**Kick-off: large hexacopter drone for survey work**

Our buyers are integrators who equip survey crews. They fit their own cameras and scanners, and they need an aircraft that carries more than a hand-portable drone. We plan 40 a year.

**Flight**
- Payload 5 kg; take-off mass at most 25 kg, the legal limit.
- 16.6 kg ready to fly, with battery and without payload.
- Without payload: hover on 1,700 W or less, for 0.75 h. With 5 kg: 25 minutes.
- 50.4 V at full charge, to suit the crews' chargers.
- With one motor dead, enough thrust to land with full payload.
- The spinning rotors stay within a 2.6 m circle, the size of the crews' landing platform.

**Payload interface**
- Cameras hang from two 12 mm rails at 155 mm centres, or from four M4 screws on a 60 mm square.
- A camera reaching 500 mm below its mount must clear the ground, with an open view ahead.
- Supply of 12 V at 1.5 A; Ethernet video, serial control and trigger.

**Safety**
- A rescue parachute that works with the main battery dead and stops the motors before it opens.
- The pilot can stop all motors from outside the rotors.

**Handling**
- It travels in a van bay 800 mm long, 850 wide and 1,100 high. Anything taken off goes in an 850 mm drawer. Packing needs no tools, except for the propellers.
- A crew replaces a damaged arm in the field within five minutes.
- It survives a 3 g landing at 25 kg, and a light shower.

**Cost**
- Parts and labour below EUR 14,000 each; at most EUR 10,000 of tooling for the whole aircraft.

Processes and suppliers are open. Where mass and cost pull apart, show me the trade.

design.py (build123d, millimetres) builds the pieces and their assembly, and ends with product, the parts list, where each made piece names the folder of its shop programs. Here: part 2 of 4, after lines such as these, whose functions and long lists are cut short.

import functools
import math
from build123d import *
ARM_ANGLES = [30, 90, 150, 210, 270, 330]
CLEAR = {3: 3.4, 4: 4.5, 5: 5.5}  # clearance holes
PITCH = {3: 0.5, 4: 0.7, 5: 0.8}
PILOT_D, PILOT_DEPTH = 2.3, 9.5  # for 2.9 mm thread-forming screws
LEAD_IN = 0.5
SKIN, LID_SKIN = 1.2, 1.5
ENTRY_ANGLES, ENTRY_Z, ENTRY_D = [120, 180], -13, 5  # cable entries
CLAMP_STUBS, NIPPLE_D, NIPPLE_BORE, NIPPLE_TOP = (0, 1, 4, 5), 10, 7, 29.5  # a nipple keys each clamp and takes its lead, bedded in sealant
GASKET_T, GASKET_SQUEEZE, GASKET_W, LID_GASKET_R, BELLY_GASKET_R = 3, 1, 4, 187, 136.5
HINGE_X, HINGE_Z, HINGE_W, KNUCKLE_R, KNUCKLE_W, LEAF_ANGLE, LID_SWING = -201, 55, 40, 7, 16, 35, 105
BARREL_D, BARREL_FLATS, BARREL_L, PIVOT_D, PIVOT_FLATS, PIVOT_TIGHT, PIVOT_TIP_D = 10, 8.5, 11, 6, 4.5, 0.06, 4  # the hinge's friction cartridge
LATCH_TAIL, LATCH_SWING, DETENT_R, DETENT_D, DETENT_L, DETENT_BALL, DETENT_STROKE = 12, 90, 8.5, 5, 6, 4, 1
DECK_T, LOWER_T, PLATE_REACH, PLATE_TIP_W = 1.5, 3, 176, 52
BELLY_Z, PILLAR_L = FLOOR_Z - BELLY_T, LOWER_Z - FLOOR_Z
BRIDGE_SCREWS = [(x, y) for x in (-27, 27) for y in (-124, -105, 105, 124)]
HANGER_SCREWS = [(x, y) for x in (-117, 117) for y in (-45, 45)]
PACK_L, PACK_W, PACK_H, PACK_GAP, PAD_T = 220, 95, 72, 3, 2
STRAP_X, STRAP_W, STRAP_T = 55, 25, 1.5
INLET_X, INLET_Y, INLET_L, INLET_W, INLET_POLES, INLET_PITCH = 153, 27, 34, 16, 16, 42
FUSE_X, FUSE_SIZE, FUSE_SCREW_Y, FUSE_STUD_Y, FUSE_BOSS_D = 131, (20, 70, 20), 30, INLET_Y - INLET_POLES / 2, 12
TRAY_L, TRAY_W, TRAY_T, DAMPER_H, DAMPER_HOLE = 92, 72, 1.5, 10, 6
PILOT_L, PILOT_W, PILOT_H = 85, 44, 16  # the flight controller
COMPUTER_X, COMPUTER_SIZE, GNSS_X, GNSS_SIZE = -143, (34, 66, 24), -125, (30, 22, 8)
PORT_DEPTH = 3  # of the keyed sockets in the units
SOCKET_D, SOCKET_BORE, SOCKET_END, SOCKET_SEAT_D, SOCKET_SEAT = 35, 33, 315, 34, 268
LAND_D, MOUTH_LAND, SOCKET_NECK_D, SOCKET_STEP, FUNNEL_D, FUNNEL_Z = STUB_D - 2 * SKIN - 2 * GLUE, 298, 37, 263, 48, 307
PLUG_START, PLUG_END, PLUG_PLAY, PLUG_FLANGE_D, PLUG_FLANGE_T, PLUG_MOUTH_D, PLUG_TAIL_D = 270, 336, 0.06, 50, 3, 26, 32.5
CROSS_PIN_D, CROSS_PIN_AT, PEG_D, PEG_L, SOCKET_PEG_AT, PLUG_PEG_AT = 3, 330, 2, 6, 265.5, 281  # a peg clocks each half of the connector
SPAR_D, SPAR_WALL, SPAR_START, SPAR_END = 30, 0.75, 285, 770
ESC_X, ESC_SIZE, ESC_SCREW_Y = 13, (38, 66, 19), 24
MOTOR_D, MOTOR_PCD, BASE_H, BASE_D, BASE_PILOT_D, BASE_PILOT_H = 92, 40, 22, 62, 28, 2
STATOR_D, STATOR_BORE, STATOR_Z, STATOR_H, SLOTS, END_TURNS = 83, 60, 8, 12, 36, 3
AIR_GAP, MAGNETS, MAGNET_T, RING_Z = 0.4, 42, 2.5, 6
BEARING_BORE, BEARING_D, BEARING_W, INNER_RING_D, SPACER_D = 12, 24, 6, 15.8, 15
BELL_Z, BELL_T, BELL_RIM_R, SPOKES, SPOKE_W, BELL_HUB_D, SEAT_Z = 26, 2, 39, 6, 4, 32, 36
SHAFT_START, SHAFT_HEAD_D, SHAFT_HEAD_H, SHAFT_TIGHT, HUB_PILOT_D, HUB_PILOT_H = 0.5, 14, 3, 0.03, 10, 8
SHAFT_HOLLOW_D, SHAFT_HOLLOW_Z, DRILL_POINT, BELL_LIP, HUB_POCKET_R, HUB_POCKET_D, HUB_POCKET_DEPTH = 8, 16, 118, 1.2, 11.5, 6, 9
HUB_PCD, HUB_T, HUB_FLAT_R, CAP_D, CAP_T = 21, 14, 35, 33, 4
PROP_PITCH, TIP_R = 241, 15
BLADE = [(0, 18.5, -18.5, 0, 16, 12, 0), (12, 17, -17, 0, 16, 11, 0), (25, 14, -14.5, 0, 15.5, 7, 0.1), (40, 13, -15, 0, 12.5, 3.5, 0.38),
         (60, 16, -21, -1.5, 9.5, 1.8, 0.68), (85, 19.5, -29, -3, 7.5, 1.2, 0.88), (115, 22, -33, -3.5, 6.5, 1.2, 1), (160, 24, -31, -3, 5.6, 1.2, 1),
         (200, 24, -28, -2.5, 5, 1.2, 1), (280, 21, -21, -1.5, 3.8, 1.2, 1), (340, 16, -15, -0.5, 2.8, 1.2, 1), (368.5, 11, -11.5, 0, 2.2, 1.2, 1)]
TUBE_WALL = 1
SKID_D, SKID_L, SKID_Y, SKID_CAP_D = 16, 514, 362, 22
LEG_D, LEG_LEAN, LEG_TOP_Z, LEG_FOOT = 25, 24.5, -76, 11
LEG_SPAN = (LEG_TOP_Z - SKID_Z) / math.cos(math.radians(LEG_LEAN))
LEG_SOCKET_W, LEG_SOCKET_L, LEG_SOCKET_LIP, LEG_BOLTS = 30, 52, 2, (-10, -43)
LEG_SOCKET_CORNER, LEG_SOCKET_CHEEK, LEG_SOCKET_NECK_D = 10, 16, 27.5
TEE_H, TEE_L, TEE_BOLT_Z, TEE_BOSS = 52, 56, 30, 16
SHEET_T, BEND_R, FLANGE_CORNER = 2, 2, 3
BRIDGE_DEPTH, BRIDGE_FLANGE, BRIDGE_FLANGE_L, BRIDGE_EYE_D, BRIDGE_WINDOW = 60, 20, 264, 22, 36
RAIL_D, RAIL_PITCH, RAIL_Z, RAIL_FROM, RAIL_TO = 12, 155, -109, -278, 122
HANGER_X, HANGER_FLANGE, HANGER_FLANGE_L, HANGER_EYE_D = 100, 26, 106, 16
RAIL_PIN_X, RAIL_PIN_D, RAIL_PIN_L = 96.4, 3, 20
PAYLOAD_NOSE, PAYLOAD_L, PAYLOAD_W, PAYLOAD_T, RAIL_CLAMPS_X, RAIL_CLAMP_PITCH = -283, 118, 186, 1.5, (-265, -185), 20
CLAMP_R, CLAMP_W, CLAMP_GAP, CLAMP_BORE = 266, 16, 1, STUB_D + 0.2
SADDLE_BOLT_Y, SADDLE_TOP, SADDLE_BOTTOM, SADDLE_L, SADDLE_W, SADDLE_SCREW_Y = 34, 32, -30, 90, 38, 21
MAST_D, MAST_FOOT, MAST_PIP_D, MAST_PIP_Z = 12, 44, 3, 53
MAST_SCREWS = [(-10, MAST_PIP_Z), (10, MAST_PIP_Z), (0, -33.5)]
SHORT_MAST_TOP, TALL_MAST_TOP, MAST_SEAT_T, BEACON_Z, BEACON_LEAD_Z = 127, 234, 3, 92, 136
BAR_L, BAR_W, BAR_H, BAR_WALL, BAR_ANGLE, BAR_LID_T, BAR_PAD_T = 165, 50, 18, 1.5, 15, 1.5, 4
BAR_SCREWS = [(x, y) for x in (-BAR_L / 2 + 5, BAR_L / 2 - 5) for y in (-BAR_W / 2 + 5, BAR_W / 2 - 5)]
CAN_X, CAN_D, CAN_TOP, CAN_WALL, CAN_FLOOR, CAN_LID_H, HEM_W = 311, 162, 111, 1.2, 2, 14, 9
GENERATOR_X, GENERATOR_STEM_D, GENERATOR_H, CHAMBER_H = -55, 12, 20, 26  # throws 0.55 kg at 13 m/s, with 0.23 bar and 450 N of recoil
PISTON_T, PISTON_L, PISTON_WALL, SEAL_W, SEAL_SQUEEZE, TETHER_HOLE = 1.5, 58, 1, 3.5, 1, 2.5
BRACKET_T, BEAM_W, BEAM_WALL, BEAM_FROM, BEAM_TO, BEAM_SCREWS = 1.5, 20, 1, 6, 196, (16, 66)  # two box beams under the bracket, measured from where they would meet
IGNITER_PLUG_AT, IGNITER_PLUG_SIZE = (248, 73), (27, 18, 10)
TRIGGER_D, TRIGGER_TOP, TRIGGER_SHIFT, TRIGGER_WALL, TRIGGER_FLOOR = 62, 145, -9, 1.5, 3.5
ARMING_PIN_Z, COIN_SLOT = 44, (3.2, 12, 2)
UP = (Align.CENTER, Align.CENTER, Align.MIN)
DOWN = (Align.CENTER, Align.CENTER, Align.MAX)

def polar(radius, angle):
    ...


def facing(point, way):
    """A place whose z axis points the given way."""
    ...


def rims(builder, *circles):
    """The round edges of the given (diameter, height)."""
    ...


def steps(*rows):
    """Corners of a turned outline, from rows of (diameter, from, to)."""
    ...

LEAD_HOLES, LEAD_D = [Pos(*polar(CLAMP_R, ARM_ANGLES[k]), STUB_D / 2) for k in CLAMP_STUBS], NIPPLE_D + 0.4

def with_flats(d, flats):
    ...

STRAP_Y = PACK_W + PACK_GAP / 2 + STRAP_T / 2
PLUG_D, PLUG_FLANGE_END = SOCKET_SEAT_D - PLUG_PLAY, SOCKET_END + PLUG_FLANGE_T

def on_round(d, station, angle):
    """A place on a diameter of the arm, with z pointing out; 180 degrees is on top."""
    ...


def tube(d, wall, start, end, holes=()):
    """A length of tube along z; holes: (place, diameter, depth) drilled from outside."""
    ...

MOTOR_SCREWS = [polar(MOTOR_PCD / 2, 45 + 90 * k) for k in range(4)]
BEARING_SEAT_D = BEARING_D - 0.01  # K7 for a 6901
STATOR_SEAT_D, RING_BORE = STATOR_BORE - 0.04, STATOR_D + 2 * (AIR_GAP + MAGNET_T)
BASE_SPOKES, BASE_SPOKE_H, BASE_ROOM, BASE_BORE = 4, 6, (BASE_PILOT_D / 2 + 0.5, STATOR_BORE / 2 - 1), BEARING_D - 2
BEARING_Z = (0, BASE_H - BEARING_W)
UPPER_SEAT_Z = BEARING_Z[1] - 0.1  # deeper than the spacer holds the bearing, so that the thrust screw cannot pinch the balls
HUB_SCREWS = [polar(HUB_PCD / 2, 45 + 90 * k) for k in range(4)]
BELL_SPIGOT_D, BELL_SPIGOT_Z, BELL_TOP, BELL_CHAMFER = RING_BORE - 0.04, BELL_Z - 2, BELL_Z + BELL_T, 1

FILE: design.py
HEAD_ROOM_D, SHAFT_NECK, SHAFT_THREAD, SHAFT_STEP = SHAFT_HEAD_D + 0.4, SEAT_Z - SHAFT_HEAD_H - 0.2, 12, BASE_H + 1
SHAFT_PILOT_D, SHAFT_BORE, SHAFT_END = HUB_PILOT_D - 0.05, 5 - PITCH[5], SEAT_Z + HUB_PILOT_H
SHAFT_CONE = (SHAFT_HOLLOW_D - SHAFT_BORE) / 2 / math.tan(math.radians(DRILL_POINT / 2))
BELL_UNDERCUT_R, HUB_POCKETS = RING_BORE / 2 - BELL_LIP, [polar(HUB_POCKET_R, 90 * k) for k in range(4)]
SPACER_BORE, SPACER_L, SPACER_CHAMFER = BEARING_BORE + 0.2, BEARING_Z[1] - BEARING_W, 0.3


def windows(inner_r, outer_r, count, spoke_w, first, corner):
    """The openings between the spokes of a wheel."""
    with BuildSketch() as openings:
        Circle(outer_r)
        Circle(inner_r, mode=Mode.SUBTRACT)
        with PolarLocations(outer_r / 2 + 1, count, first):
            Rectangle(outer_r + 2, spoke_w, mode=Mode.SUBTRACT)
        fillet(openings.vertices(), corner)
    return openings.sketch


def base_windows():
    return windows(*BASE_ROOM, BASE_SPOKES, 8, 45, 4.2)


def bell_windows(reach=BELL_RIM_R):
    return windows(BELL_HUB_D / 2 + 1, reach, SPOKES, SPOKE_W, 0, 3.2)


def make_motor_base():
    openings = base_windows()
    with BuildPart() as base:
        with BuildSketch(Plane.XZ):
            Polygon(*steps((BASE_PILOT_D, -BASE_PILOT_H, 0), (STATOR_BORE, 0, BASE_SPOKE_H), (BASE_D, BASE_SPOKE_H, STATOR_Z), (STATOR_SEAT_D, STATOR_Z, STATOR_Z + STATOR_H), (BASE_PILOT_D, STATOR_Z + STATOR_H, BASE_H),
                           (BEARING_SEAT_D, BASE_H, UPPER_SEAT_Z), (BASE_BORE, UPPER_SEAT_Z, BEARING_W), (BEARING_SEAT_D, BEARING_W, -BASE_PILOT_H)), align=None)
        revolve(axis=Axis.Z)
        chamfer(rims(base, (BASE_PILOT_D, -BASE_PILOT_H), (BEARING_SEAT_D, -BASE_PILOT_H), (BEARING_SEAT_D, BASE_H), (STATOR_SEAT_D, STATOR_Z + STATOR_H), (STATOR_BORE, 0)), LEAD_IN)
        extrude(openings, amount=BASE_H, mode=Mode.SUBTRACT)
        with BuildSketch(Plane.XY.offset(BASE_SPOKE_H)):
            Circle(BASE_ROOM[1])
            Circle(BASE_ROOM[0], mode=Mode.SUBTRACT)
        extrude(amount=BASE_H, mode=Mode.SUBTRACT)
        with Locations(*[(x, y, BASE_SPOKE_H) for x, y in MOTOR_SCREWS]):
            Hole(2)
    return base.part


def make_motor_bell():
    """Balanced with its magnet ring and shaft, by putty inside the rim, which is no piece here"""
    openings, undercuts = bell_windows(), bell_windows(BELL_UNDERCUT_R)
    with BuildPart() as bell:
        with BuildSketch(Plane.XZ):
            Polygon(*steps((SPACER_D, BASE_H, BELL_SPIGOT_Z), (BELL_SPIGOT_D, BELL_SPIGOT_Z, BELL_Z), (MOTOR_D, BELL_Z, BELL_TOP), (BELL_HUB_D, BELL_TOP, SEAT_Z),
                           (HEAD_ROOM_D, SEAT_Z, SHAFT_NECK), (BEARING_BORE, SHAFT_NECK, BASE_H)), align=None)
        revolve(axis=Axis.Z)
        chamfer(rims(bell, (MOTOR_D, BELL_TOP)), BELL_CHAMFER)
        chamfer(rims(bell, (BELL_HUB_D, SEAT_Z), (BELL_SPIGOT_D, BELL_SPIGOT_Z), (BEARING_BORE, SHAFT_NECK)), LEAD_IN)
        extrude(openings, amount=SEAT_Z, mode=Mode.SUBTRACT)
        extrude(undercuts, amount=BELL_Z, mode=Mode.SUBTRACT)
        with Locations(*[(x, y, BELL_SPIGOT_Z) for x, y in HUB_POCKETS]):
            Cylinder(HUB_POCKET_D / 2, HUB_POCKET_DEPTH, align=UP, mode=Mode.SUBTRACT)
        with Locations(*[(x, y, SEAT_Z) for x, y in HUB_SCREWS]):
            Hole(1.5)
    return bell.part


def make_motor_shaft():
    """Its head sits in the bell, so that the thrust pulls it home."""
    with BuildPart() as shaft:
        with BuildSketch(Plane.XZ):
            Polygon(*steps((BEARING_BORE, SHAFT_START, SHAFT_STEP), (BEARING_BORE + SHAFT_TIGHT, SHAFT_STEP, SHAFT_NECK), (SHAFT_HEAD_D, SHAFT_NECK, SHAFT_NECK + SHAFT_HEAD_H),
                           (SHAFT_PILOT_D, SHAFT_NECK + SHAFT_HEAD_H, SHAFT_END), (SHAFT_HOLLOW_D, SHAFT_END, SHAFT_HOLLOW_Z),
                           (SHAFT_BORE, SHAFT_HOLLOW_Z - SHAFT_CONE, SHAFT_START + SHAFT_THREAD), (5, SHAFT_START + SHAFT_THREAD, SHAFT_START)), align=None)
        revolve(axis=Axis.Z)
        chamfer(rims(shaft, (BEARING_BORE, SHAFT_START), (SHAFT_PILOT_D, SHAFT_END)), LEAD_IN)
    return shaft.part


def make_bearing_spacer():
    with BuildPart() as spacer:
        Cylinder(SPACER_D / 2, SPACER_L, align=UP)
        Cylinder(SPACER_BORE / 2, SPACER_L, align=UP, mode=Mode.SUBTRACT)
        chamfer(spacer.edges().filter_by(GeomType.CIRCLE), SPACER_CHAMFER)
    return spacer.part


def blade_row(x):
    """The blade's sizes at radius x, on curves that pass through the rows and never overshoot them."""
    rates = [[(v - u) / (b[0] - a[0]) for u, v in zip(a, b)] for a, b in zip(BLADE, BLADE[1:])]
    slopes = [[1] + [0] * 6, *([2 * p * q / (p + q) if p * q > 0 else 0 for p, q in zip(a, b)] for a, b in zip(rates, rates[1:])), rates[-1]]
    k = max(i for i, row in enumerate(BLADE[:-1]) if row[0] <= x)
    h = BLADE[k + 1][0] - BLADE[k][0]
    t = (x - BLADE[k][0]) / h
    return [(1 + 2 * t) * (1 - t) ** 2 * a + t * (1 - t) ** 2 * h * p + t * t * (3 - 2 * t) * b + t * t * (t - 1) * h * q for a, b, p, q in zip(BLADE[k], BLADE[k + 1], slopes[k], slopes[k + 1])]


def blade_section(x):
    """A cambered aerofoil, thickest a third back, that grows out of the hub's block."""
    _, lead, trail, height, thick, edge, share = blade_row(x)
    slope = share * PROP_PITCH / (2 * math.pi * max(x, 1))
    sides = []
    for side in (1, -1):
        points = []
        for k in range(9):
            u = k / 8
            s = u - 0.45 * share * math.sin(math.pi * u) / math.pi
            y = lead + (trail - lead) * s
            belly = 4 * u * (1 - u)
            points.append((x, y, height + slope * y + 0.035 * share * (lead - trail) * belly + side * (edge + (thick - edge) * belly * (1 + 0.5 * share * (0.5 - u))) / 2))
        sides.append(points)
    back, face = sides
    even = list(range(9))
    nose = Edge.make_spline([face[0], (Vector(face[0]) + Vector(back[0])) / 2 + Vector(0, 0.5, 0), back[0]], parameters=even[:3])
    return Face(Wire([Edge.make_spline(back, parameters=even), Edge.make_line(back[-1], face[-1]), Edge.make_spline(face[::-1], parameters=even), nose]))


@functools.cache
def make_propeller_ccw():
    """Bought: a moulded carbon propeller, balanced by its maker."""
    tip = BLADE[-1][0]
    sections = [blade_section(tip * (0.35 * k / 26 + 0.65 * (k / 26) ** 2)) for k in range(27)]
    with BuildPart(mode=Mode.PRIVATE) as blade:
        loft(sections)
        split(bisect_by=Plane.XY.offset(HUB_T / 2), keep=Keep.BOTTOM)
        with Locations((0, 0, -HUB_T / 2)):
            Cylinder(HUB_FLAT_R, HUB_T, align=DOWN, mode=Mode.SUBTRACT)
        with BuildSketch():
            with Locations((tip - TIP_R - 0.5, 0)):
                Rectangle(2 * TIP_R, 4 * TIP_R, align=(Align.MIN, Align.CENTER))
                Circle(TIP_R, mode=Mode.SUBTRACT)
        extrude(amount=HUB_T, both=True, mode=Mode.SUBTRACT)
    with BuildPart() as propeller:
        with PolarLocations(0, 2):
            add(blade.part)
        Cylinder(HUB_PILOT_D / 2, 2 * HUB_T, mode=Mode.SUBTRACT)
        with Locations(*HUB_SCREWS):
            Cylinder(CLEAR[3] / 2, 2 * HUB_T, mode=Mode.SUBTRACT)
    return propeller.part


def make_propeller_cw():
    other_hand = make_propeller_ccw()
    with BuildPart() as propeller:
        mirror(other_hand, about=Plane.XZ)
    return propeller.part


CAP_BORE, CAP_CHAMFER = 6, 1.5


def make_propeller_cap():
    with BuildPart() as cap:
        Cylinder(CAP_D / 2, CAP_T, align=UP)
        chamfer(rims(cap, (CAP_D, CAP_T)), CAP_CHAMFER)
        with Locations((0, 0, CAP_T)):
            Hole(CAP_BORE / 2)
            with Locations(*HUB_SCREWS):
                Hole(CLEAR[3] / 2)
    return cap.part


# ---------------------------------------------------------------- landing gear and payload rails

LEG_TOP_Y = SKID_Y - LEG_SPAN * math.sin(math.radians(LEG_LEAN))
LEG_TOP = Pos(0, LEG_TOP_Y, LEG_TOP_Z) * Rot(LEG_LEAN, 0, 0)
BRIDGE_BOLTS = [(side * p.Y, p.Z) for side in (-1, 1) for p in ((LEG_TOP * Pos(0, 0, z)).position for z in LEG_BOLTS)]
BEND = BEND_R + SHEET_T  # what a square bend takes from each leg, measured outside


def bridge_web():
    """Seen along x, with z counted from the belly plate."""
    with BuildSketch() as web:
        side = [(BRIDGE_FLANGE_L / 2, -BEND), (BRIDGE_FLANGE_L / 2, -BEND - 5), (BRIDGE_BOLTS[-1][0] + 11, -BRIDGE_DEPTH)]
        Polygon(*[(-u, v) for u, v in side], *side[::-1], align=None)
        fillet([v for v in web.vertices() if v.Y < -BEND - 6], 7)
        with Locations(*[(y, z - BELLY_Z) for y, z in BRIDGE_BOLTS]):
            Circle(CLEAR[5] / 2, mode=Mode.SUBTRACT)
        with Locations((0, RAIL_Z - BELLY_Z)):
            with GridLocations(RAIL_PITCH, 1, 2, 1):
                Circle(BRIDGE_EYE_D / 2, mode=Mode.SUBTRACT)
        with Locations((0, -BRIDGE_DEPTH / 2 + 2)):
            with GridLocations(BRIDGE_WINDOW + 6, 1, 3, 1):
                RectangleRounded(BRIDGE_WINDOW, BRIDGE_WINDOW, 8, mode=Mode.SUBTRACT)
    return web.sketch


def hanger_web():
    z = RAIL_Z - BELLY_Z
    with BuildSketch() as web:
        side = [(HANGER_FLANGE_L / 2, -BEND), (HANGER_FLANGE_L / 2, -BEND - 5), (RAIL_PITCH / 2 + 14, z + 12), (RAIL_PITCH / 2 + 14, z - 14), (RAIL_PITCH / 2 - 10, z - 14), (25, -26)]
        Polygon(*[(-u, v) for u, v in side], *side[::-1], align=None)
        fillet([v for v in web.vertices() if v.Y < -BEND - 6], 12)
        with Locations((-RAIL_PITCH / 2, z), (RAIL_PITCH / 2, z)):
            Circle(HANGER_EYE_D / 2, mode=Mode.SUBTRACT)
    return web.sketch


def flanged(web, length, width, holes):
    """A web on x = 0, with a flange bent toward +x under z = 0."""
    with BuildPart() as sheet:
        with BuildSketch(Plane.XZ):
            Rectangle(width, BEND, align=(Align.MIN, Align.MAX))
            with Locations((SHEET_T, -SHEET_T)):
                Rectangle(width, BEND, align=(Align.MIN, Align.MAX), mode=Mode.SUBTRACT)
            with Locations((BEND, -BEND)):
                Rectangle(BEND, BEND, align=(Align.MAX, Align.MIN), mode=Mode.SUBTRACT)
            with BuildSketch():
                with Locations((BEND, -BEND)):
                    Circle(BEND)
                    Circle(BEND_R, mode=Mode.SUBTRACT)
                    Rectangle(BEND, BEND, align=(Align.MAX, Align.MIN), mode=Mode.INTERSECT)
        extrude(amount=length / 2, both=True)
        fillet(sheet.edges().filter_by(Axis.Z).group_by(Axis.X)[-1], FLANGE_CORNER)
        with BuildSketch(Plane.YZ):
            add(web)
        extrude(amount=SHEET_T)
        with Locations(*holes):
            Hole(CLEAR[4] / 2, SHEET_T)
    return sheet.part


BRIDGE_HOLES = [(x - LEG_SOCKET_W / 2, y) for x, y in BRIDGE_SCREWS if x > 0]
HANGER_HOLES = [(x - HANGER_X, y) for x, y in HANGER_SCREWS if x > 0]


def make_leg_bridge():
    return flanged(bridge_web(), BRIDGE_FLANGE_L, BRIDGE_FLANGE, BRIDGE_HOLES)


def make_rail_hanger():
    return flanged(hanger_web(), HANGER_FLANGE_L, HANGER_FLANGE, HANGER_HOLES)


LEG_SOCKET_BORE, LEG_SOCKET_MOUTH, LEG_HOLE_D = LEG_D + 0.2, LEG_D - 3, 5.2


def make_leg_socket():
    with BuildPart() as socket:
        with BuildSketch():
            RectangleRounded(LEG_SOCKET_W, LEG_SOCKET_W, LEG_SOCKET_CORNER)
            Circle(LEG_SOCKET_MOUTH / 2, mode=Mode.SUBTRACT)
        extrude(amount=-LEG_SOCKET_L)
        with BuildSketch(Plane.XY.offset(-LEG_SOCKET_CHEEK)):  # necked between its bolts
            Rectangle(LEG_SOCKET_W, LEG_SOCKET_W)
            Circle(LEG_SOCKET_NECK_D / 2, mode=Mode.SUBTRACT)
        extrude(amount=2 * LEG_SOCKET_CHEEK - LEG_SOCKET_L, mode=Mode.SUBTRACT)
        with Locations(facing((0, 0, -LEG_SOCKET_L), (0, 0, -1))):
            CounterSinkHole(LEG_SOCKET_BORE / 2, LEG_SOCKET_BORE / 2 + LEAD_IN, LEG_SOCKET_L - LEG_SOCKET_LIP, 90)
        with Locations(*[facing((0, 0, z), (1, 0, 0)) for z in LEG_BOLTS]):
            Cylinder(LEG_HOLE_D / 2, LEG_SOCKET_W, mode=Mode.SUBTRACT)
    return socket.part


LEG_L = round(LEG_SPAN - LEG_FOOT - LEG_SOCKET_LIP)
LEG_HOLES = [*[(on_round(LEG_D, z, 0), LEG_HOLE_D, LEG_D + 2) for z in LEG_BOLTS], (on_round(LEG_D, TEE_BOLT_Z - LEG_SPAN, 90), 4.2, LEG_D + 2)]
SKID_HOLES = [(facing((0, SKID_D / 2, 0), (0, 1, 0)), CLEAR[3], SKID_D + 2)]
TEE_SEAT, TEE_D, SKID_BOSS = LEG_SPAN - LEG_SOCKET_LIP - LEG_L, LEG_D + 6, SKID_D / 2 + 4


def make_leg():
    return tube(LEG_D, TUBE_WALL, -LEG_SOCKET_LIP - LEG_L, -LEG_SOCKET_LIP, LEG_HOLES)


def make_skid():
    return tube(SKID_D, TUBE_WALL, -SKID_L / 2, SKID_L / 2, SKID_HOLES)


def make_skid_tee():
    """z runs up the leg, x along the skid; the body spreads along the skid to take a landing on its end."""
    sleeve = SKID_D / 2 + 2.5
    with BuildPart() as tee:
        for z, length, width in ((0, TEE_L - 4, 2 * sleeve - 1), (LEG_FOOT, TEE_L - 10, TEE_D), (TEE_H, TEE_D, TEE_D - 1)):
            with BuildSketch(Plane.XY.offset(z)):
                Ellipse(length / 2, width / 2)
        loft(ruled=True)
        Cylinder(sleeve, TEE_L, rotation=(0, 90, 0))
        Cylinder(4, 2 * SKID_BOSS, rotation=(90, 0, 0))
        with Locations(facing((0, SKID_BOSS, 0), (0, 1, 0)), facing((0, -SKID_BOSS, 0), (0, -1, 0))):
            Cylinder(5, TEE_D, align=UP, mode=Mode.SUBTRACT)
        with Locations((0, 0, TEE_BOLT_Z)):
            Cylinder(5.5, 2 * TEE_BOSS, rotation=(90, 0, 0))
            Cylinder(CLEAR[4] / 2, 2 * TEE_BOSS, rotation=(90, 0, 0), mode=Mode.SUBTRACT)
        with Locations((0, 0, TEE_H)):
            CounterSinkHole(LEG_D / 2 + 0.1, LEG_D / 2 + 0.1 + LEAD_IN, TEE_H - TEE_SEAT, 90)
        Cylinder(SKID_D / 2 + 0.15, TEE_L, rotation=(0, 90, 0), mode=Mode.SUBTRACT)
        Cylinder(CLEAR[3] / 2, TEE_D, rotation=(90, 0, 0), mode=Mode.SUBTRACT)
    return tee.part


RAIL_HOLES = [(facing((0, RAIL_D / 2, z), (0, 1, 0)), RAIL_PIN_D, RAIL_D + 2) for z in (-RAIL_PIN_X, RAIL_PIN_X)]


def make_rail():
    return tube(RAIL_D, TUBE_WALL, RAIL_FROM, RAIL_TO, RAIL_HOLES)


RAIL_CLAMPS = [(x, y) for x in RAIL_CLAMPS_X for y in (-RAIL_PITCH / 2, RAIL_PITCH / 2)]
RAIL_CLAMP_SCREWS = [(x, y + s) for x, y in RAIL_CLAMPS for s in (-RAIL_CLAMP_PITCH / 2, RAIL_CLAMP_PITCH / 2)]
PAYLOAD_X = PAYLOAD_NOSE + PAYLOAD_L / 2
PORT_AT, PORT_SIZE = (-180, 49), (26, 24, 12)  # where the gimbal's video and control leads plug in


def make_payload_plate():
    with BuildPart() as plate:
        with BuildSketch():
            with Locations((PAYLOAD_X, 0)):
                RectangleRounded(PAYLOAD_L, PAYLOAD_W, 6)
            with Locations((PAYLOAD_X + 16, 0)):
                with GridLocations(60, 60, 2, 2):  # the gimbal's screws
                    Circle(CLEAR[4] / 2, mode=Mode.SUBTRACT)
            with Locations((PORT_AT[0], 0)):  # for the gimbal's leads
                Circle(10, mode=Mode.SUBTRACT)
            with Locations(*RAIL_CLAMP_SCREWS):
                Circle(CLEAR[3] / 2, mode=Mode.SUBTRACT)
        extrude(amount=PAYLOAD_T)
    return plate.part


def make_rail_clamp():
    """Stands short of the plate, so that its screws draw the rail tight; origin on the rail's axis."""
    with BuildPart() as clamp:
        with BuildSketch(Plane.YZ):
            with Locations((0, RAIL_D / 2 - 0.6)):
                Rectangle(RAIL_CLAMP_PITCH + 8, RAIL_D + 3, align=(Align.CENTER, Align.MAX))
            with Locations((0, RAIL_D / 2)):
                SlotCenterToCenter(RAIL_D, RAIL_D, rotation=90, mode=Mode.SUBTRACT)
        extrude(amount=6, both=True)
        fillet(clamp.edges().filter_by(Axis.X).group_by(Axis.Z)[0], 4)
        with Locations((0, -RAIL_CLAMP_PITCH / 2, RAIL_D / 2 - 0.6), (0, RAIL_CLAMP_PITCH / 2, RAIL_D / 2 - 0.6)):
            Hole(PILOT_D / 2, PILOT_DEPTH)
    return clamp.part


# ---------------------------------------------------------------- masts: origin on the stub's axis, x along it

MAST_CLAMP_T = 9
MAST_HOLES = [(facing((0, MAST_D / 2, MAST_PIP_Z), (0, 1, 0)), MAST_PIP_D + 0.2, MAST_D + 2)]
TALL_MAST_HOLES = MAST_HOLES + [(facing((0, MAST_D / 2, BEACON_LEAD_Z), (0, 1, 0)), 5, 4)]


def make_mast_clamp():
    """One of two like halves that grip the stub and the mast; a pip keys the mast, and the lead runs down between them."""
    with BuildPart() as half:
        Cylinder(CLAMP_BORE / 2 + 3.5, CLAMP_W, rotation=(0, 90, 0))
        with BuildSketch(Plane.XZ):
            with Locations((0, MAST_FOOT)):
                RectangleRounded(30, 34, 4)
            with Locations((0, MAST_SCREWS[2][1] + 3)):
                RectangleRounded(CLAMP_W, 17, 5)
        extrude(amount=MAST_CLAMP_T, both=True)
        split(bisect_by=Plane.XZ.offset(-CLAMP_GAP / 2), keep=Keep.BOTTOM)
        Cylinder(CLAMP_BORE / 2, 40, rotation=(0, 90, 0), mode=Mode.SUBTRACT)
        with Locations((0, CLAMP_BORE / 2 - 1, 0)):  # room for the hull's seam
            Cylinder(2, 40, rotation=(0, 90, 0), mode=Mode.SUBTRACT)
        with Locations((0, 0, MAST_FOOT)):
            Cylinder(MAST_D / 2, 30, align=UP, mode=Mode.SUBTRACT)
            Cylinder(MAST_D / 2 - 1.5, MAST_FOOT, align=DOWN, mode=Mode.SUBTRACT)
        Cylinder(LEAD_D / 2, NIPPLE_TOP + 0.5, align=UP, mode=Mode.SUBTRACT)
        with Locations(facing((0, MAST_D / 2 - 1.5, MAST_PIP_Z), (0, 1, 0))):
            Cylinder(MAST_PIP_D / 2, 3, align=UP)
        with Locations(*[(x, 0, z) for x, z in MAST_SCREWS]):
            Cylinder(CLEAR[3] / 2, 3 * MAST_CLAMP_T, rotation=(90, 0, 0), mode=Mode.SUBTRACT)
    return half.part


def make_short_mast():
    return tube(MAST_D, TUBE_WALL, MAST_FOOT, SHORT_MAST_TOP, MAST_HOLES)


def make_tall_mast():
    return tube(MAST_D, TUBE_WALL, MAST_FOOT, TALL_MAST_TOP, TALL_MAST_HOLES)


def make_mast_head():
    """Carries the antenna on the short mast; z = 0 is the mast's end."""
    with BuildPart() as head:
        with BuildSketch(Plane.XZ):
            Polygon((MAST_D / 2 + 0.15, -16), (MAST_D / 2 + 2, -16), (MAST_D / 2 + 3, -5), (24, 0), (24, MAST_SEAT_T), (4, MAST_SEAT_T), (4, 0), (MAST_D / 2 + 0.15, 0), align=None)
        revolve(axis=Axis.Z)
    return head.part

def make_sensor_bar():
    """The tray on the tall mast; z = 0 is the mast's end."""
    with BuildPart() as bar:
        with BuildSketch():
            RectangleRounded(BAR_L, BAR_W, 3)
        extrude(amount=BAR_H)
        chamfer(bar.edges().group_by(Axis.Z)[-1], 0.5)
        with BuildSketch(Plane.XY.offset(BAR_WALL)):
            RectangleRounded(BAR_L - 2 * BAR_WALL, BAR_W - 2 * BAR_WALL, 1.5)
            with Locations(*[(x + math.copysign(1, x), y + math.copysign(1, y)) for x, y in BAR_SCREWS]):
                RectangleRounded(9, 9, 2, mode=Mode.SUBTRACT)
        extrude(amount=BAR_H, mode=Mode.SUBTRACT)
        Cone(MAST_D / 2 + 2, MAST_D / 2 + 8, 22, align=DOWN)
        Cylinder(MAST_D / 2 + 0.15, 22, align=DOWN, mode=Mode.SUBTRACT)
        Cylinder(MAST_D / 2 + 9, BAR_PAD_T, align=UP)
        Cylinder(4.5, BAR_PAD_T, align=UP, mode=Mode.SUBTRACT)
        with Locations(*[(x, y, BAR_H) for x, y in BAR_SCREWS]):
            Hole(PILOT_D / 2, PILOT_DEPTH)
    return bar.part


def make_sensor_bar_lid():
    with BuildPart() as lid:
        with BuildSketch():
            RectangleRounded(BAR_L, BAR_W, 3)
            Circle(4.5, mode=Mode.SUBTRACT)
            with Locations(*BAR_SCREWS):
                Circle(CLEAR[3] / 2, mode=Mode.SUBTRACT)
        extrude(amount=BAR_LID_T)
    return lid.part


# ---------------------------------------------------------------- rescue parachute

SADDLE_HEAD_Z = 20  # where the bolts' washers bear
SADDLE_BOLTS = [(0, -SADDLE_BOLT_Y), (0, SADDLE_BOLT_Y)]
SADDLE_SCREWS = [(0, -SADDLE_SCREW_Y), (0, SADDLE_SCREW_Y)]
BEAM_APEX, BEAM_BOLTS = CLAMP_R / polar(1, ARM_ANGLES[0])[0], [CLAMP_R * math.tan(math.radians(ARM_ANGLES[0])) + y for _, y in SADDLE_BOLTS]
BEAMS = [Pos(BEAM_APEX, 0, SADDLE_BOTTOM - BRACKET_T - BEAM_W / 2) * Rot(0, 0, way * (90 + ARM_ANGLES[0])) * Rot(0, 90, 0) for way in (1, -1)]
CAN_SCREWS = [(p.X - CAN_X, p.Y) for p in ((beam * Pos(0, 0, along)).position for beam in BEAMS for along in BEAM_SCREWS)]
CAN_LID_T = 1
CAN_RIM = CAN_TOP - CAN_LID_T
CAN_R = CAN_D / 2 - CAN_WALL - 0.3  # under the lid's skirt
BEAD_Z, BEAD_H, BEAD_RAMP, BARBS, BARB_ANGLE = CAN_RIM - 5, 0.9, 1.6, 6, 6
CHAMBER_Z, CAN_BORE_R, CAN_LEDGE = SADDLE_BOTTOM + CAN_FLOOR, CAN_R - CAN_WALL, 2
PISTON_Z, PISTON_R, SEAL_SEAT_R = CHAMBER_Z + CHAMBER_H, CAN_BORE_R - 0.4, CAN_BORE_R - SEAL_W + SEAL_SQUEEZE
SEAL_TOP, SEAL_ROOM = -0.3, GASKET_T + 0.2


def make_saddle_top():
    with BuildPart() as saddle:
        with BuildSketch(Plane.XY.offset(CLAMP_GAP / 2)):
            SlotCenterToCenter(2 * SADDLE_BOLT_Y, CLAMP_W - 2, rotation=90)
        extrude(amount=SADDLE_TOP - CLAMP_GAP / 2)
        with BuildSketch(Plane.XY.offset(SADDLE_TOP)):
            Circle(SADDLE_W / 2)
            with GridLocations(1, SADDLE_L - CLAMP_W, 1, 2):
                Circle(CLAMP_W / 2)
            make_hull()
        extrude(amount=-4)
        Cylinder(CLAMP_BORE / 2, SADDLE_W, rotation=(0, 90, 0), mode=Mode.SUBTRACT)
        with Locations((0, 0, SADDLE_TOP)):
            with Locations(*SADDLE_BOLTS):
                CounterBoreHole(CLEAR[4] / 2, 4.8, SADDLE_TOP - SADDLE_HEAD_Z)
            with Locations(*SADDLE_SCREWS):
                Hole(PILOT_D / 2, PILOT_DEPTH)
            CounterBoreHole(LEAD_D / 2, 7, 1.5)  # takes the stub's nipple, and the pilot of what stands on it
    return saddle.part


def make_saddle_bottom():
    with BuildPart() as saddle:
        with BuildSketch(Plane.XY.offset(SADDLE_BOTTOM)):
            SlotCenterToCenter(2 * SADDLE_BOLT_Y, CLAMP_W - 2, rotation=90)
            with Locations(*SADDLE_BOLTS):
                Circle(CLEAR[4] / 2, mode=Mode.SUBTRACT)
        extrude(amount=-SADDLE_BOTTOM - CLAMP_GAP / 2)
        Cylinder(CLAMP_BORE / 2, SADDLE_W, rotation=(0, 90, 0), mode=Mode.SUBTRACT)
        with GridLocations(1, CLAMP_BORE - 2, 1, 2):  # room for the hull's seam
            Cylinder(2, SADDLE_W, rotation=(0, 90, 0), mode=Mode.SUBTRACT)
    return saddle.part


def make_canister_bracket():
    with BuildPart() as bracket:
        with BuildSketch() as outline:
            side = [(228, 24), (222, 62), (232, 102), (197, 166), (217, 178), (271, 87), (345, 28)]
            Polygon(*[(x, -y) for x, y in side], *side[::-1], align=None)
            fillet(outline.vertices(), 5)
            with Locations(*[tuple((beam * Pos(0, 0, along)).position)[:2] for beam in BEAMS for along in (*BEAM_SCREWS, *BEAM_BOLTS)]):
                Circle(CLEAR[4] / 2, mode=Mode.SUBTRACT)
            with Locations((CAN_X + GENERATOR_X + 2, 0)):
                RectangleRounded(38, 64, 14, mode=Mode.SUBTRACT)
            with Locations((CAN_X, 0)):  # room for the tether's knot
                Circle(5, mode=Mode.SUBTRACT)
        extrude(amount=BRACKET_T)
    return bracket.part


# Each bolt goes through the upper wall only; its nut comes in through the lower one
BEAM_HOLES = [(facing((side * BEAM_W / 2, 0, along), (side, 0, 0)), d, 2 * BEAM_WALL + 3) for along in (*BEAM_SCREWS, *BEAM_BOLTS) for side, d in ((-1, CLEAR[4]), (1, 12))]


def make_canister_beam():
    """Along z; -x is up."""
    with BuildPart() as beam:
        with BuildSketch(Plane.XY.offset(BEAM_FROM)):
            Rectangle(BEAM_W, BEAM_W)
            Rectangle(BEAM_W - 2 * BEAM_WALL, BEAM_W - 2 * BEAM_WALL, mode=Mode.SUBTRACT)
        extrude(amount=BEAM_TO - BEAM_FROM)
        for place, d, depth in BEAM_HOLES:
            with Locations(place):
                Hole(d / 2, depth)
    return beam.part


def star(radius, high, low, thick):
    """Six ribs that stand on z = 0 and fall from a hollow hub, in whose floor the tether is knotted."""
    with BuildPart() as ribs:
        with BuildPart(mode=Mode.PRIVATE) as rib:
            with BuildSketch(Plane.XZ):
                Polygon((6, 0), (radius, 0), (radius, low), (6, high), align=None)
            extrude(amount=thick / 2, both=True)
        with PolarLocations(0, 6, 30):
            add(rib.part)
        Cylinder(7, high, align=UP)
        with Locations((0, 0, high)):
            CounterBoreHole(TETHER_HOLE / 2, 5, high - 2)
    return ribs.part


def make_canister():
    ribs = star(CAN_BORE_R - CAN_LEDGE - 0.5, 11, CAN_LEDGE, 2)
    with BuildPart() as can:
        with BuildSketch(Plane.XZ):
            Polygon((TETHER_HOLE / 2, SADDLE_BOTTOM), (CAN_R, SADDLE_BOTTOM), (CAN_R, BEAD_Z - BEAD_RAMP), (CAN_R + BEAD_H, BEAD_Z), (CAN_R, CAN_RIM), (CAN_BORE_R + LEAD_IN, CAN_RIM),
                    (CAN_BORE_R, CAN_RIM - 2), (CAN_BORE_R, CHAMBER_Z + CAN_LEDGE), (CAN_BORE_R - CAN_LEDGE, CHAMBER_Z + CAN_LEDGE), (CAN_BORE_R - 2 * CAN_LEDGE, CHAMBER_Z),
                    (TETHER_HOLE / 2, CHAMBER_Z), align=None)
        revolve(axis=Axis.Z)
        fillet(rims(can, (2 * CAN_R, SADDLE_BOTTOM)), 3)
        with Locations((0, 0, CHAMBER_Z)):
            add(ribs)
            with Locations(*CAN_SCREWS):
                Cylinder(CLEAR[4] / 2, CAN_FLOOR, align=DOWN, mode=Mode.SUBTRACT)
            with Locations((GENERATOR_X, 0)):
                Cylinder(GENERATOR_STEM_D / 2 + 0.2, CAN_FLOOR, align=DOWN, mode=Mode.SUBTRACT)
    return can.part


def make_canister_lid():
    """Its barbs snap under the bead, on a ramp of 30 degrees that lets the canopy push it off. The riser leaves through its boss."""
    bore, edge = CAN_R + BEAD_H + 0.2, CAN_RIM - CAN_LID_H
    outside = bore + CAN_WALL
    with BuildPart() as lid:
        with BuildSketch(Plane.XZ):
            Polygon((4, CAN_RIM), (bore, CAN_RIM), (bore, edge), (outside, edge), (outside, CAN_TOP - 0.5), (outside - 2, CAN_TOP + 1.2), (outside - HEM_W + 2, CAN_TOP + 1.2),
                    (outside - HEM_W, CAN_TOP), (14, CAN_TOP), (11, CAN_TOP + 2), (4, CAN_TOP + 2), align=None)
        revolve(axis=Axis.Z)
        with BuildPart(mode=Mode.PRIVATE) as barb:
            with BuildSketch(Plane.XZ):
                Polygon((bore, BEAD_Z + 0.3), (CAN_R + 0.1, BEAD_Z - 1.5), (CAN_R + 0.1, BEAD_Z - 2.5), (bore, BEAD_Z - 7), align=None)
            revolve(axis=Axis.Z, revolution_arc=BARB_ANGLE)
        with PolarLocations(0, BARBS):
            add(barb.part)
    return lid.part


def make_piston():
    """A cup that stands on the canister's ledge, clear of the gas generator, and throws the canopy out; it follows on a tether. z = 0 is under its crown."""
    ribs, foot, seal = star(SEAL_SEAT_R - 0.5, 8, 2, CAN_WALL), CAN_LEDGE - CHAMBER_H, SEAL_TOP - SEAL_ROOM
    with BuildPart() as piston:
        with BuildSketch(Plane.XZ):
            Polygon(*steps((2 * PISTON_R, foot, seal), (2 * SEAL_SEAT_R, seal, SEAL_TOP), (2 * PISTON_R, SEAL_TOP, foot + PISTON_L), (2 * (PISTON_R - PISTON_WALL), foot + PISTON_L, PISTON_T),
                           (TETHER_HOLE, PISTON_T, 0), (2 * (SEAL_SEAT_R - PISTON_WALL), 0, seal - PISTON_WALL), (2 * (PISTON_R - PISTON_WALL), seal - PISTON_WALL, foot)), align=None)
        revolve(axis=Axis.Z)
        chamfer(rims(piston, (2 * PISTON_R, foot), (2 * PISTON_R, foot + PISTON_L)), 0.3)
        add(ribs, rotation=(180, 0, 0))
    return piston.part


def make_piston_seal():
    return ring(2 * (SEAL_SEAT_R + SEAL_W), 2 * SEAL_SEAT_R, GASKET_T)


TRIGGER_RIM = TRIGGER_TOP - 2
TRIGGER_LEAD_Z, TRIGGER_BORE = 56, TRIGGER_D / 2 - TRIGGER_WALL
CATCH_Z, CATCH_H, CATCHES, CATCH_ANGLE, SPIGOT_L = TRIGGER_RIM - 7, 0.6, 3, 16, 10


def make_trigger_pod():
    """Origin on the saddle's axis; the pod stands a little inboard of it."""
    with BuildPart() as pod:
        with Locations((TRIGGER_SHIFT, 0, SADDLE_TOP)):
            Cylinder(TRIGGER_D / 2, TRIGGER_RIM - SADDLE_TOP, align=UP)
        with Locations((TRIGGER_SHIFT, 0, SADDLE_TOP + TRIGGER_FLOOR)):
            Cylinder(TRIGGER_BORE, TRIGGER_RIM, align=UP, mode=Mode.SUBTRACT)
        with Locations((TRIGGER_SHIFT, 0, CATCH_Z)):  # the groove for the cap's catches
            Cylinder(TRIGGER_BORE + CATCH_H, SPIGOT_L / 3, align=DOWN, mode=Mode.SUBTRACT)
        with Locations((TRIGGER_SHIFT - TRIGGER_D / 2, 0, TRIGGER_RIM)):  # a blind slot for a coin
            with Locations((1.2, 0, 0)):
                Box(COIN_SLOT[0], COIN_SLOT[1] + 3, COIN_SLOT[2] + 2, align=(Align.MIN, Align.CENTER, Align.MAX))
            Box(*COIN_SLOT, align=(Align.MIN, Align.CENTER, Align.MAX), mode=Mode.SUBTRACT)
        with Locations((0, 0, SADDLE_TOP)):
            Cylinder(6.8, 1.2, align=DOWN)
            Cylinder(3, 4 * TRIGGER_FLOOR, mode=Mode.SUBTRACT)
        with Locations(*[(x, y, SADDLE_TOP + TRIGGER_FLOOR) for x, y in SADDLE_SCREWS]):
            Hole(CLEAR[3] / 2, TRIGGER_FLOOR)
        with Locations(facing((TRIGGER_SHIFT, TRIGGER_D / 2, ARMING_PIN_Z), (0, 1, 0))):
            Hole(1.7, 4)
        with Locations(facing((TRIGGER_SHIFT, -TRIGGER_D / 2, TRIGGER_LEAD_Z), (0, -1, 0))):
            Hole(2, 4)
    return pod.part


def make_trigger_cap():
    """Three sprung tongues hold it; a coin in the pod's slot lifts it off the unit's cell and plugs."""
    spigot, crest, tip = TRIGGER_BORE - 0.15, TRIGGER_BORE + CATCH_H - 0.1, TRIGGER_RIM - SPIGOT_L
    with BuildPart() as cap:
        with Locations((0, 0, TRIGGER_RIM)):
            Cylinder(TRIGGER_D / 2, TRIGGER_TOP - TRIGGER_RIM, align=UP)
            fillet(rims(cap, (TRIGGER_D, TRIGGER_TOP)), 1.5)
        with BuildPart(mode=Mode.PRIVATE) as tongue:
            with BuildSketch(Plane.XZ):
                Polygon((spigot - 1.2, TRIGGER_RIM), (spigot - 1.2, tip), (spigot, tip), (crest, CATCH_Z - 1), (crest, CATCH_Z - CATCH_H), (spigot, CATCH_Z), (spigot, TRIGGER_RIM), align=None)
            revolve(axis=Axis.Z, revolution_arc=CATCH_ANGLE)
        with PolarLocations(0, CATCHES):
            add(tongue.part)
    return cap.part


# ---------------------------------------------------------------- bought units, to their outside sizes


def make_stator_core():
    with BuildPart() as core:
        with BuildSketch(Plane.XY.offset(STATOR_Z)):
            Circle(STATOR_BORE / 2 + 2.5)
            Circle(STATOR_BORE / 2, mode=Mode.SUBTRACT)
            with PolarLocations(STATOR_D / 2 - 0.1, SLOTS):
                Rectangle(10, 2, align=(Align.MAX, Align.CENTER))
                Rectangle(1.3, 5.4, align=(Align.MAX, Align.CENTER))
        extrude(amount=STATOR_H)
    return core.part


def make_stator_winding():
    """A coil on each tooth, and the ring of wires that joins them."""
    inner = STATOR_BORE / 2 + 3
    with BuildPart() as winding:
        with BuildPart(mode=Mode.PRIVATE) as coil:
            with BuildSketch(Plane.YZ.offset(inner)):
                with Locations((0, STATOR_Z + STATOR_H / 2)):
                    RectangleRounded(4.8, STATOR_H + 2 * END_TURNS, 2)
                    Rectangle(2, STATOR_H, mode=Mode.SUBTRACT)
            extrude(amount=6.8)
        with PolarLocations(0, SLOTS):
            add(coil.part)
        with BuildSketch(Plane.XY.offset(STATOR_Z - END_TURNS - 1)):
            Circle(inner + 4)
            Circle(inner + 1, mode=Mode.SUBTRACT)
        extrude(amount=2)
    return winding.part


def make_magnet_ring():
    with BuildPart() as ring:
        with BuildSketch(Plane.XY.offset(RING_Z)):
            Circle(MOTOR_D / 2)
            Circle(RING_BORE / 2, mode=Mode.SUBTRACT)
        extrude(amount=BELL_Z - RING_Z)
        with BuildSketch(Plane.XY.offset(STATOR_Z)):
            with PolarLocations(STATOR_D / 2 + AIR_GAP, MAGNETS):
                Rectangle(MAGNET_T + 0.3, 5, align=(Align.MIN, Align.CENTER))
        extrude(amount=STATOR_H)
    return ring.part


def ring(outside, bore, height):
    with BuildPart() as part:
        Cylinder(outside / 2, height, align=UP)
        Cylinder(bore / 2, height, align=UP, mode=Mode.SUBTRACT)
    return part.part


def make_bearing_outer():
    return ring(BEARING_D, INNER_RING_D + 0.4, BEARING_W)


def make_bearing_inner():
    return ring(INNER_RING_D, BEARING_BORE, BEARING_W)


def case(length, width, height, corner=3, edge=1):
    with BuildPart() as box:
        with BuildSketch():
            RectangleRounded(length, width, corner)
        extrude(amount=height)
        chamfer(box.edges().group_by(Axis.Z)[-1], edge)
    return box.part


def face_plane(x, y, z, angle):
    """An upright face of a unit that looks the given way."""
    return Plane(origin=(x, y, z), x_dir=(*polar(1, angle + 90), 0), z_dir=(*polar(1, angle), 0))


def with_ports(body, planes, width=7, height=4.5):
    """The unit with a keyed socket in each of the planes."""
    with BuildPart() as unit:
        add(body)
        with BuildSketch(*planes):
            Trapezoid(width, height, 78)
        extrude(amount=-PORT_DEPTH, mode=Mode.SUBTRACT)
    return unit.part


ESC_PORT_X, ESC_PORT_Z, ESC_PITCH, PHASE_X, PHASE_H = 2, 9, 7, 11, 5


def make_speed_controller():
    """Supply and throttle plug into its end, the three phases into the block on top."""
    length, width, height = ESC_SIZE
    body = with_ports(case(length, width, height), [face_plane(ESC_PORT_X, width / 2, ESC_PORT_Z, 90)], 3 * ESC_PITCH + 2, 8)
    with BuildPart() as controller:
        add(body)
        with Locations((-5, 0, height)):
            with GridLocations(4, 1, 6, 1):
                Box(2, width, 4, align=DOWN, mode=Mode.SUBTRACT)
        with Locations((PHASE_X, 0, height)):
            Box(length / 2 - PHASE_X - 1, 3 * ESC_PITCH + 2, PHASE_H, align=(Align.MIN, Align.CENTER, Align.MIN))
        with Locations(face_plane(PHASE_X, 0, height + PHASE_H / 2, 180)):
            with GridLocations(ESC_PITCH, 1, 3, 1):
                Hole(1.75, PORT_DEPTH)
        with GridLocations(1, 2 * ESC_SCREW_Y, 1, 2):
            Cylinder(1.5, 7, align=UP, mode=Mode.SUBTRACT)
    return controller.part


CONTACTS = [((4, -6), 3.5), ((4, 6), 3.5), ((-7, 0), 2.5)]  # place in the arm's section and the diameter of pin and lead: plus, minus, throttle
CONNECTOR_BACK, PEG_SUNK = SOCKET_SEAT - 14, 0.2


def make_frame_connector():
    """Its keyway slides onto the socket's peg; its contacts float and have a lead-in."""
    with BuildPart() as connector:
        with Locations((0, 0, CONNECTOR_BACK)):
            Cylinder(SOCKET_BORE / 2 - 0.05, SOCKET_SEAT - CONNECTOR_BACK, align=UP)
        with Locations((0, 0, SOCKET_SEAT)):
            Cylinder(SOCKET_SEAT_D / 2 - 0.1, PLUG_START - SOCKET_SEAT - 0.5, align=UP)
        with Locations((SOCKET_NECK_D / 2, 0, SOCKET_PEG_AT + PEG_D)):
            Box(2 * (PEG_L + 0.5), PEG_D + 0.05, SOCKET_SEAT - CONNECTOR_BACK, align=DOWN, mode=Mode.SUBTRACT)
        for (x, y), d in CONTACTS:
            with Locations((x, y, PLUG_START - 0.5)):
                CounterSinkHole(d / 2 + 0.05, d / 2 + 1, 10.5, 90)
    return connector.part


def make_arm_connector():
    with BuildPart() as connector:
        with Locations((0, 0, PLUG_START)):
            Cylinder(PLUG_MOUTH_D / 2 - 0.05, SPAR_START - PLUG_START, align=UP)
        with Locations((PLUG_D / 2, 0, PLUG_PEG_AT - PEG_D)):
            Box(2 * (PEG_L + 0.5), PEG_D + 0.05, SPAR_START - PLUG_START, align=UP, mode=Mode.SUBTRACT)
        for (x, y), d in CONTACTS:
            with Locations((x, y, PLUG_START)):
                Cylinder(d / 2, 10, align=DOWN)
        chamfer(connector.edges().group_by(Axis.Z)[0], LEAD_IN)
    return connector.part


def make_battery_pack():
    with BuildPart() as pack:
        with BuildSketch():
            RectangleRounded(PACK_L, PACK_W, 10)
        extrude(amount=PACK_H)
        fillet(pack.edges().group_by(Axis.Z)[-1], 5)
    return pack.part


def make_battery_strap():
    """Round both packs and under the deck; z = 0 is the deck's underside."""
    height = DECK_T + PAD_T + PACK_H
    with BuildPart() as strap:
        with BuildSketch(Plane.YZ) as loop:
            with Locations((0, height / 2)):
                Rectangle(2 * STRAP_Y + STRAP_T, height + 2 * STRAP_T)
                fillet(loop.vertices().group_by(Axis.Y)[-1], 5 + STRAP_T)
            with BuildSketch(mode=Mode.SUBTRACT) as room:
                Rectangle(2 * STRAP_Y - STRAP_T, height, align=(Align.CENTER, Align.MIN))
                fillet(room.vertices().group_by(Axis.Y)[-1], 5)
        extrude(amount=STRAP_W / 2, both=True)
    return strap.part


INLET_FLANGE_T, INLET_DEPTH, BATTERY_PLUG_H, SHROUD_DEPTH, POLE_D, STUD_D, STUD_L = 3, 16, 22, 15, 8, 6, 8


def shroud(play=0.0):
    """Round at one end and square at the other, so that the plug goes in one way."""
    with BuildSketch() as outline:
        Rectangle(INLET_W - 3 - play, INLET_L - 3 - play)
        fillet(outline.vertices().group_by(Axis.Y)[0], 6)
    return outline.sketch


def make_battery_inlet():
    """The dead side has the pins, sunk in a shroud; the leads' lugs go on the studs below."""
    room = shroud()
    with BuildPart() as inlet:
        with BuildSketch():
            RectangleRounded(INLET_W + 4, INLET_PITCH + 8, 3)
            with GridLocations(1, INLET_PITCH, 1, 2):
                Circle(CLEAR[3] / 2, mode=Mode.SUBTRACT)
        extrude(amount=INLET_FLANGE_T)
        with BuildSketch():
            RectangleRounded(INLET_W, INLET_L, 3)
        extrude(amount=-INLET_DEPTH)
        with BuildSketch(Plane.XY.offset(INLET_FLANGE_T)):
            add(room)
        extrude(amount=-SHROUD_DEPTH, mode=Mode.SUBTRACT)
        with GridLocations(1, INLET_POLES, 1, 2):
            with Locations((0, 0, INLET_FLANGE_T - SHROUD_DEPTH)):
                Cylinder(POLE_D / 2 + 0.01, SHROUD_DEPTH - 3, align=UP)
            with Locations((0, 0, -INLET_DEPTH)):
                Cylinder(STUD_D / 2, STUD_L, align=DOWN)
    return inlet.part


def make_battery_plug():
    """The live side: its sockets lie inside the insulator."""
    body, nose = case(INLET_W, INLET_L, BATTERY_PLUG_H), shroud(0.3)
    with BuildPart() as plug:
        add(body)
        extrude(nose, amount=SHROUD_DEPTH - 1, dir=(0, 0, -1))
        with GridLocations(1, INLET_POLES, 1, 2):
            Cylinder(POLE_D / 2, SHROUD_DEPTH, align=DOWN, mode=Mode.SUBTRACT)
    return plug.part


def make_main_fuse():
    """Stands on the deck, with its cover under the lid and its studs below."""
    body = case(*FUSE_SIZE)
    with BuildPart() as holder:
        add(body)
        with GridLocations(1, 2 * FUSE_STUD_Y, 1, 2):
            Cylinder(FUSE_BOSS_D / 2, INLET_DEPTH, align=DOWN)
            Cylinder(STUD_D / 2, INLET_DEPTH + STUD_L, align=DOWN)
        with GridLocations(1, 2 * FUSE_SCREW_Y, 1, 2):
            Cylinder(1.5, 6, align=UP, mode=Mode.SUBTRACT)
    return holder.part


# Sockets: place on the unit and the way it looks
PILOT_PORTS = {1: (PILOT_L / 2, 14, 0), 2: (0, PILOT_W / 2, 90), 3: (-PILOT_L / 2, 14, 180), 4: (-PILOT_L / 2, -14, 180), 5: (0, -PILOT_W / 2, 270), 6: (PILOT_L / 2, -14, 0),
               "compass": (14, PILOT_W / 2, 90), "survey": (-14, -PILOT_W / 2, 270), "receiver": (-26, PILOT_W / 2, 90), "telemetry": (-26, -PILOT_W / 2, 270),
               "computer": (-PILOT_L / 2, 4.5, 180), "gnss": (-PILOT_L / 2, -4.5, 180)}
COMPUTER_PORTS = {"supply": (-COMPUTER_SIZE[0] / 2, -24, 180), "antenna": (-COMPUTER_SIZE[0] / 2, -14, 180), "controller": (-COMPUTER_SIZE[0] / 2, 16, 180),
                  "payload": (8, COMPUTER_SIZE[1] / 2, 90)}


def make_flight_controller():
    return with_ports(case(PILOT_L, PILOT_W, PILOT_H, 4, 2), [face_plane(x, y, PILOT_H / 2, angle) for x, y, angle in PILOT_PORTS.values()])


def make_computer():
    return with_ports(case(*COMPUTER_SIZE), [face_plane(x, y, COMPUTER_SIZE[2] / 2, angle) for x, y, angle in COMPUTER_PORTS.values()])


def in_line(length, width, height):
    """A small box with a socket in each end."""
    return with_ports(case(length, width, height), [face_plane(*polar(length / 2, angle), height / 2, angle) for angle in (0, 180)])


def make_gnss_receiver():
    return in_line(*GNSS_SIZE)


def make_igniter_plug():
    return in_line(*IGNITER_PLUG_SIZE)


def make_payload_port():
    return with_ports(case(*PORT_SIZE), [face_plane(0, way * PORT_SIZE[1] / 2, PORT_SIZE[2] / 2, way * 90) for way in (1, -1)], 14, 7)


def make_hinge_barrel():
    """z runs into the hinge from its cheek."""
    section = with_flats(BARREL_D, BARREL_FLATS)
    with BuildPart() as barrel:
        extrude(section, amount=BARREL_L, dir=(0, 0, 1))
        Cylinder(BARREL_D / 2 + 1, 1, align=DOWN)
        Cylinder(PIVOT_D / 2 + 0.02, BARREL_L, align=UP, mode=Mode.SUBTRACT)
    return barrel.part


def make_hinge_pin():
    cheek, tip = (HINGE_W - KNUCKLE_W) / 2, HINGE_W - 2
    with BuildPart() as pin:
        with BuildSketch(Plane.XZ):
            Polygon((0, 0), *steps((PIVOT_D, 0, cheek + KNUCKLE_W), (PIVOT_TIP_D, cheek + KNUCKLE_W, tip - LEAD_IN)), (PIVOT_TIP_D / 2 - LEAD_IN, tip), (0, tip), align=None)
        revolve(axis=Axis.Z)
        with Locations((0, 0, cheek)):
            with GridLocations(PIVOT_FLATS + PIVOT_D, 1, 2, 1):
                Box(PIVOT_D, PIVOT_D, KNUCKLE_W, align=UP, mode=Mode.SUBTRACT)
    return pin.part


def make_detent_body():
    """z = 0 is its mouth, which is rolled in over the ball."""
    with BuildPart() as body:
        with BuildSketch(Plane.XZ):
            bore, lip = DETENT_BALL / 2 + 0.05, math.sqrt(DETENT_STROKE * (DETENT_BALL - DETENT_STROKE))
            Polygon((0, -DETENT_L), (DETENT_D / 2, -DETENT_L), (DETENT_D / 2, 0), (lip + 0.02, 0), (bore, -0.35), (bore, 0.5 - DETENT_L), (0, 0.5 - DETENT_L), align=None)
        revolve(axis=Axis.Z)
    return body.part


def make_detent_ball():
    with BuildPart() as ball:
        with Locations((0, 0, DETENT_STROKE - DETENT_BALL / 2)):
            Sphere(DETENT_BALL / 2)
    return ball.part


RADIO_H = 11


def make_receiver():
    return case(44, 26, RADIO_H)


def make_telemetry_radio():
    return case(50, 28, RADIO_H)


def make_traffic_module():
    return case(48, 34, 12)


TRIGGER_UNIT = (40, 26, 86)


def make_trigger_unit():
    body = case(*TRIGGER_UNIT)
    with BuildPart() as unit:
        add(body)
        with Locations(facing((0, TRIGGER_UNIT[1] / 2, ARMING_PIN_Z - SADDLE_TOP - TRIGGER_FLOOR), (0, 1, 0))):
            Hole(1.5, 10)
    return unit.part


def make_arming_pin():
    """Along y from the pod's axis, with its streamer."""
    with BuildPart() as pin:
        with Locations(facing((0, TRIGGER_UNIT[1] / 2 - 9, 0), (0, 1, 0))):
            Cylinder(1.51, 36, align=UP)
        with BuildSketch(Plane.XY.offset(-0.6)):
            Polygon((4, 37), (4, 46), (-14, 58), (-46, 56), (-44, 39), (-16, 41), align=None)
        extrude(amount=1.2)
    return pin.part


def make_damper():
    """A silicone bobbin that buttons into the lower plate and the tray."""
    with BuildPart() as damper:
        with BuildSketch(Plane.XZ):
            Polygon(*steps((9, -LOWER_T - 1.5, -LOWER_T), (DAMPER_HOLE, -LOWER_T, 0), (11, 0, DAMPER_H), (DAMPER_HOLE, DAMPER_H, DAMPER_H + TRAY_T),
                           (9, DAMPER_H + TRAY_T, DAMPER_H + TRAY_T + 1.5), (3, DAMPER_H + TRAY_T + 1.5, -LOWER_T - 1.5)), align=None)
        revolve(axis=Axis.Z)
        fillet(rims(damper, (11, 0), (11, DAMPER_H)), 1.5)
    return damper.part


def grommet(hole, bore, panel, flange_d, flange_t):
    """z = 0 is the panel's outside."""
    with BuildPart() as part:
        with BuildSketch(Plane.XZ):
            Polygon(*steps((flange_d, -panel - flange_t, -panel), (hole, -panel, 0), (flange_d, 0, flange_t), (bore, flange_t, -panel - flange_t)), align=None)
        revolve(axis=Axis.Z)
        fillet(rims(part, (flange_d, flange_t), (flange_d, -panel - flange_t)), 0.4 * flange_t)
    return part.part


def make_cable_grommet():
    return grommet(ENTRY_D, 3, SKIN, 8, 1.5)


def make_cable_tie():
    """Drawn tight round a lead and cut short."""
    with BuildPart() as tie:
        Cylinder(2.5, 2.5)
        with Locations((3.5, 0, 0)):
            Box(4, 4.5, 3.5)
        Cylinder(1.5, 3.5, mode=Mode.SUBTRACT)
    return tie.part


def make_rail_grommet():
    return grommet(HANGER_EYE_D, RAIL_D, SHEET_T, 21, 2)


def make_skid_cap():
    """z = 0 is the skid's end."""
    with BuildPart() as cap:
        with BuildSketch(Plane.XZ):
            Polygon((0, 0), (0, 4), *steps((SKID_CAP_D, 4, -6), (SKID_CAP_D - 2, -6, -18), (SKID_CAP_D, -18, -24), (SKID_D - 0.4, -24, 0)), align=None)
        revolve(axis=Axis.Z)
        fillet(rims(cap, (SKID_CAP_D, 4)), 3)
    return cap.part


PATCH_W, PATCH_H = 36, 15


def make_patch_antenna():
    with BuildPart() as patch:
        with BuildSketch():
            RectangleRounded(PATCH_W, PATCH_W, 11)
        extrude(amount=PATCH_H)
        fillet(patch.edges().group_by(Axis.Z)[-1], 5)
    return patch.part


def make_compass_puck():
    with BuildPart() as puck:
        with BuildSketch(Plane.XZ):
            Polygon((0, 0), (33, 0), (33, 8), (27, 13), (16, 14), (14, 16), (0, 16), align=None)
        revolve(axis=Axis.Z)
        fillet(rims(puck, (66, 8), (54, 13)), 4)
    return puck.part


def make_survey_puck():
    with BuildPart() as puck:
        Cylinder(39, 10, align=UP)
        fillet(rims(puck, (78, 10)), 3)
        with BuildSketch(Plane.XY.offset(10)) as crown:
            RegularPolygon(34, 8)
            fillet(crown.vertices(), 10)
        extrude(amount=8)
        chamfer(puck.edges().group_by(Axis.Z)[-1], 3)
        with BuildSketch(Plane.XY.offset(18)):
            Circle(23)
            Circle(20, mode=Mode.SUBTRACT)
            Circle(5)
        extrude(amount=-0.8, mode=Mode.SUBTRACT)
    return puck.part


BEACON_D, BEACON_H = 54, 34


def make_beacon():
    with BuildPart() as beacon:
        Cylinder(BEACON_D / 2, BEACON_H, align=UP)
        fillet(beacon.edges().filter_by(GeomType.CIRCLE), 8)
        Cylinder(MAST_D / 2 + 0.05, BEACON_H, align=UP, mode=Mode.SUBTRACT)
    return beacon.part


STEM_L = 10


def bulkhead(stem_d, body):
    """A panel part on a threaded stem; z = 0 is the panel's face, and body gives the rows that stand out of it."""
    with BuildPart() as part:
        with BuildSketch(Plane.XZ):
            Polygon((0, -STEM_L), *steps((stem_d, -STEM_L, 0), *body), (0, body[-1][2]), align=None)
        revolve(axis=Axis.Z)
    return part.part


def make_whip_antenna():
    return bulkhead(6, [(10, 0, 24), (8, 24, 108)])


SWITCH_BUSH, SWITCH_CASE, SWITCH_TAGS, OUTLET_FRONT, OUTLET_BACK = 9, 9.7, 4.2, 9.5, 10


def make_safety_switch():
    """z = 0 is the panel's back."""
    with BuildPart() as switch:
        Box(13.2, 7.9, SWITCH_CASE, align=DOWN)
        with Locations((-4.7, 0, -SWITCH_CASE), (0, 0, -SWITCH_CASE)):
            Box(0.8, 2, SWITCH_TAGS, align=DOWN)
        Cylinder(3, SWITCH_BUSH, align=UP)
        with Locations(Pos(0, 0, SWITCH_BUSH - 2) * Rot(0, -12.5, 0)):
            Cone(1, 1.5, 12.5, align=UP)
    return switch.part
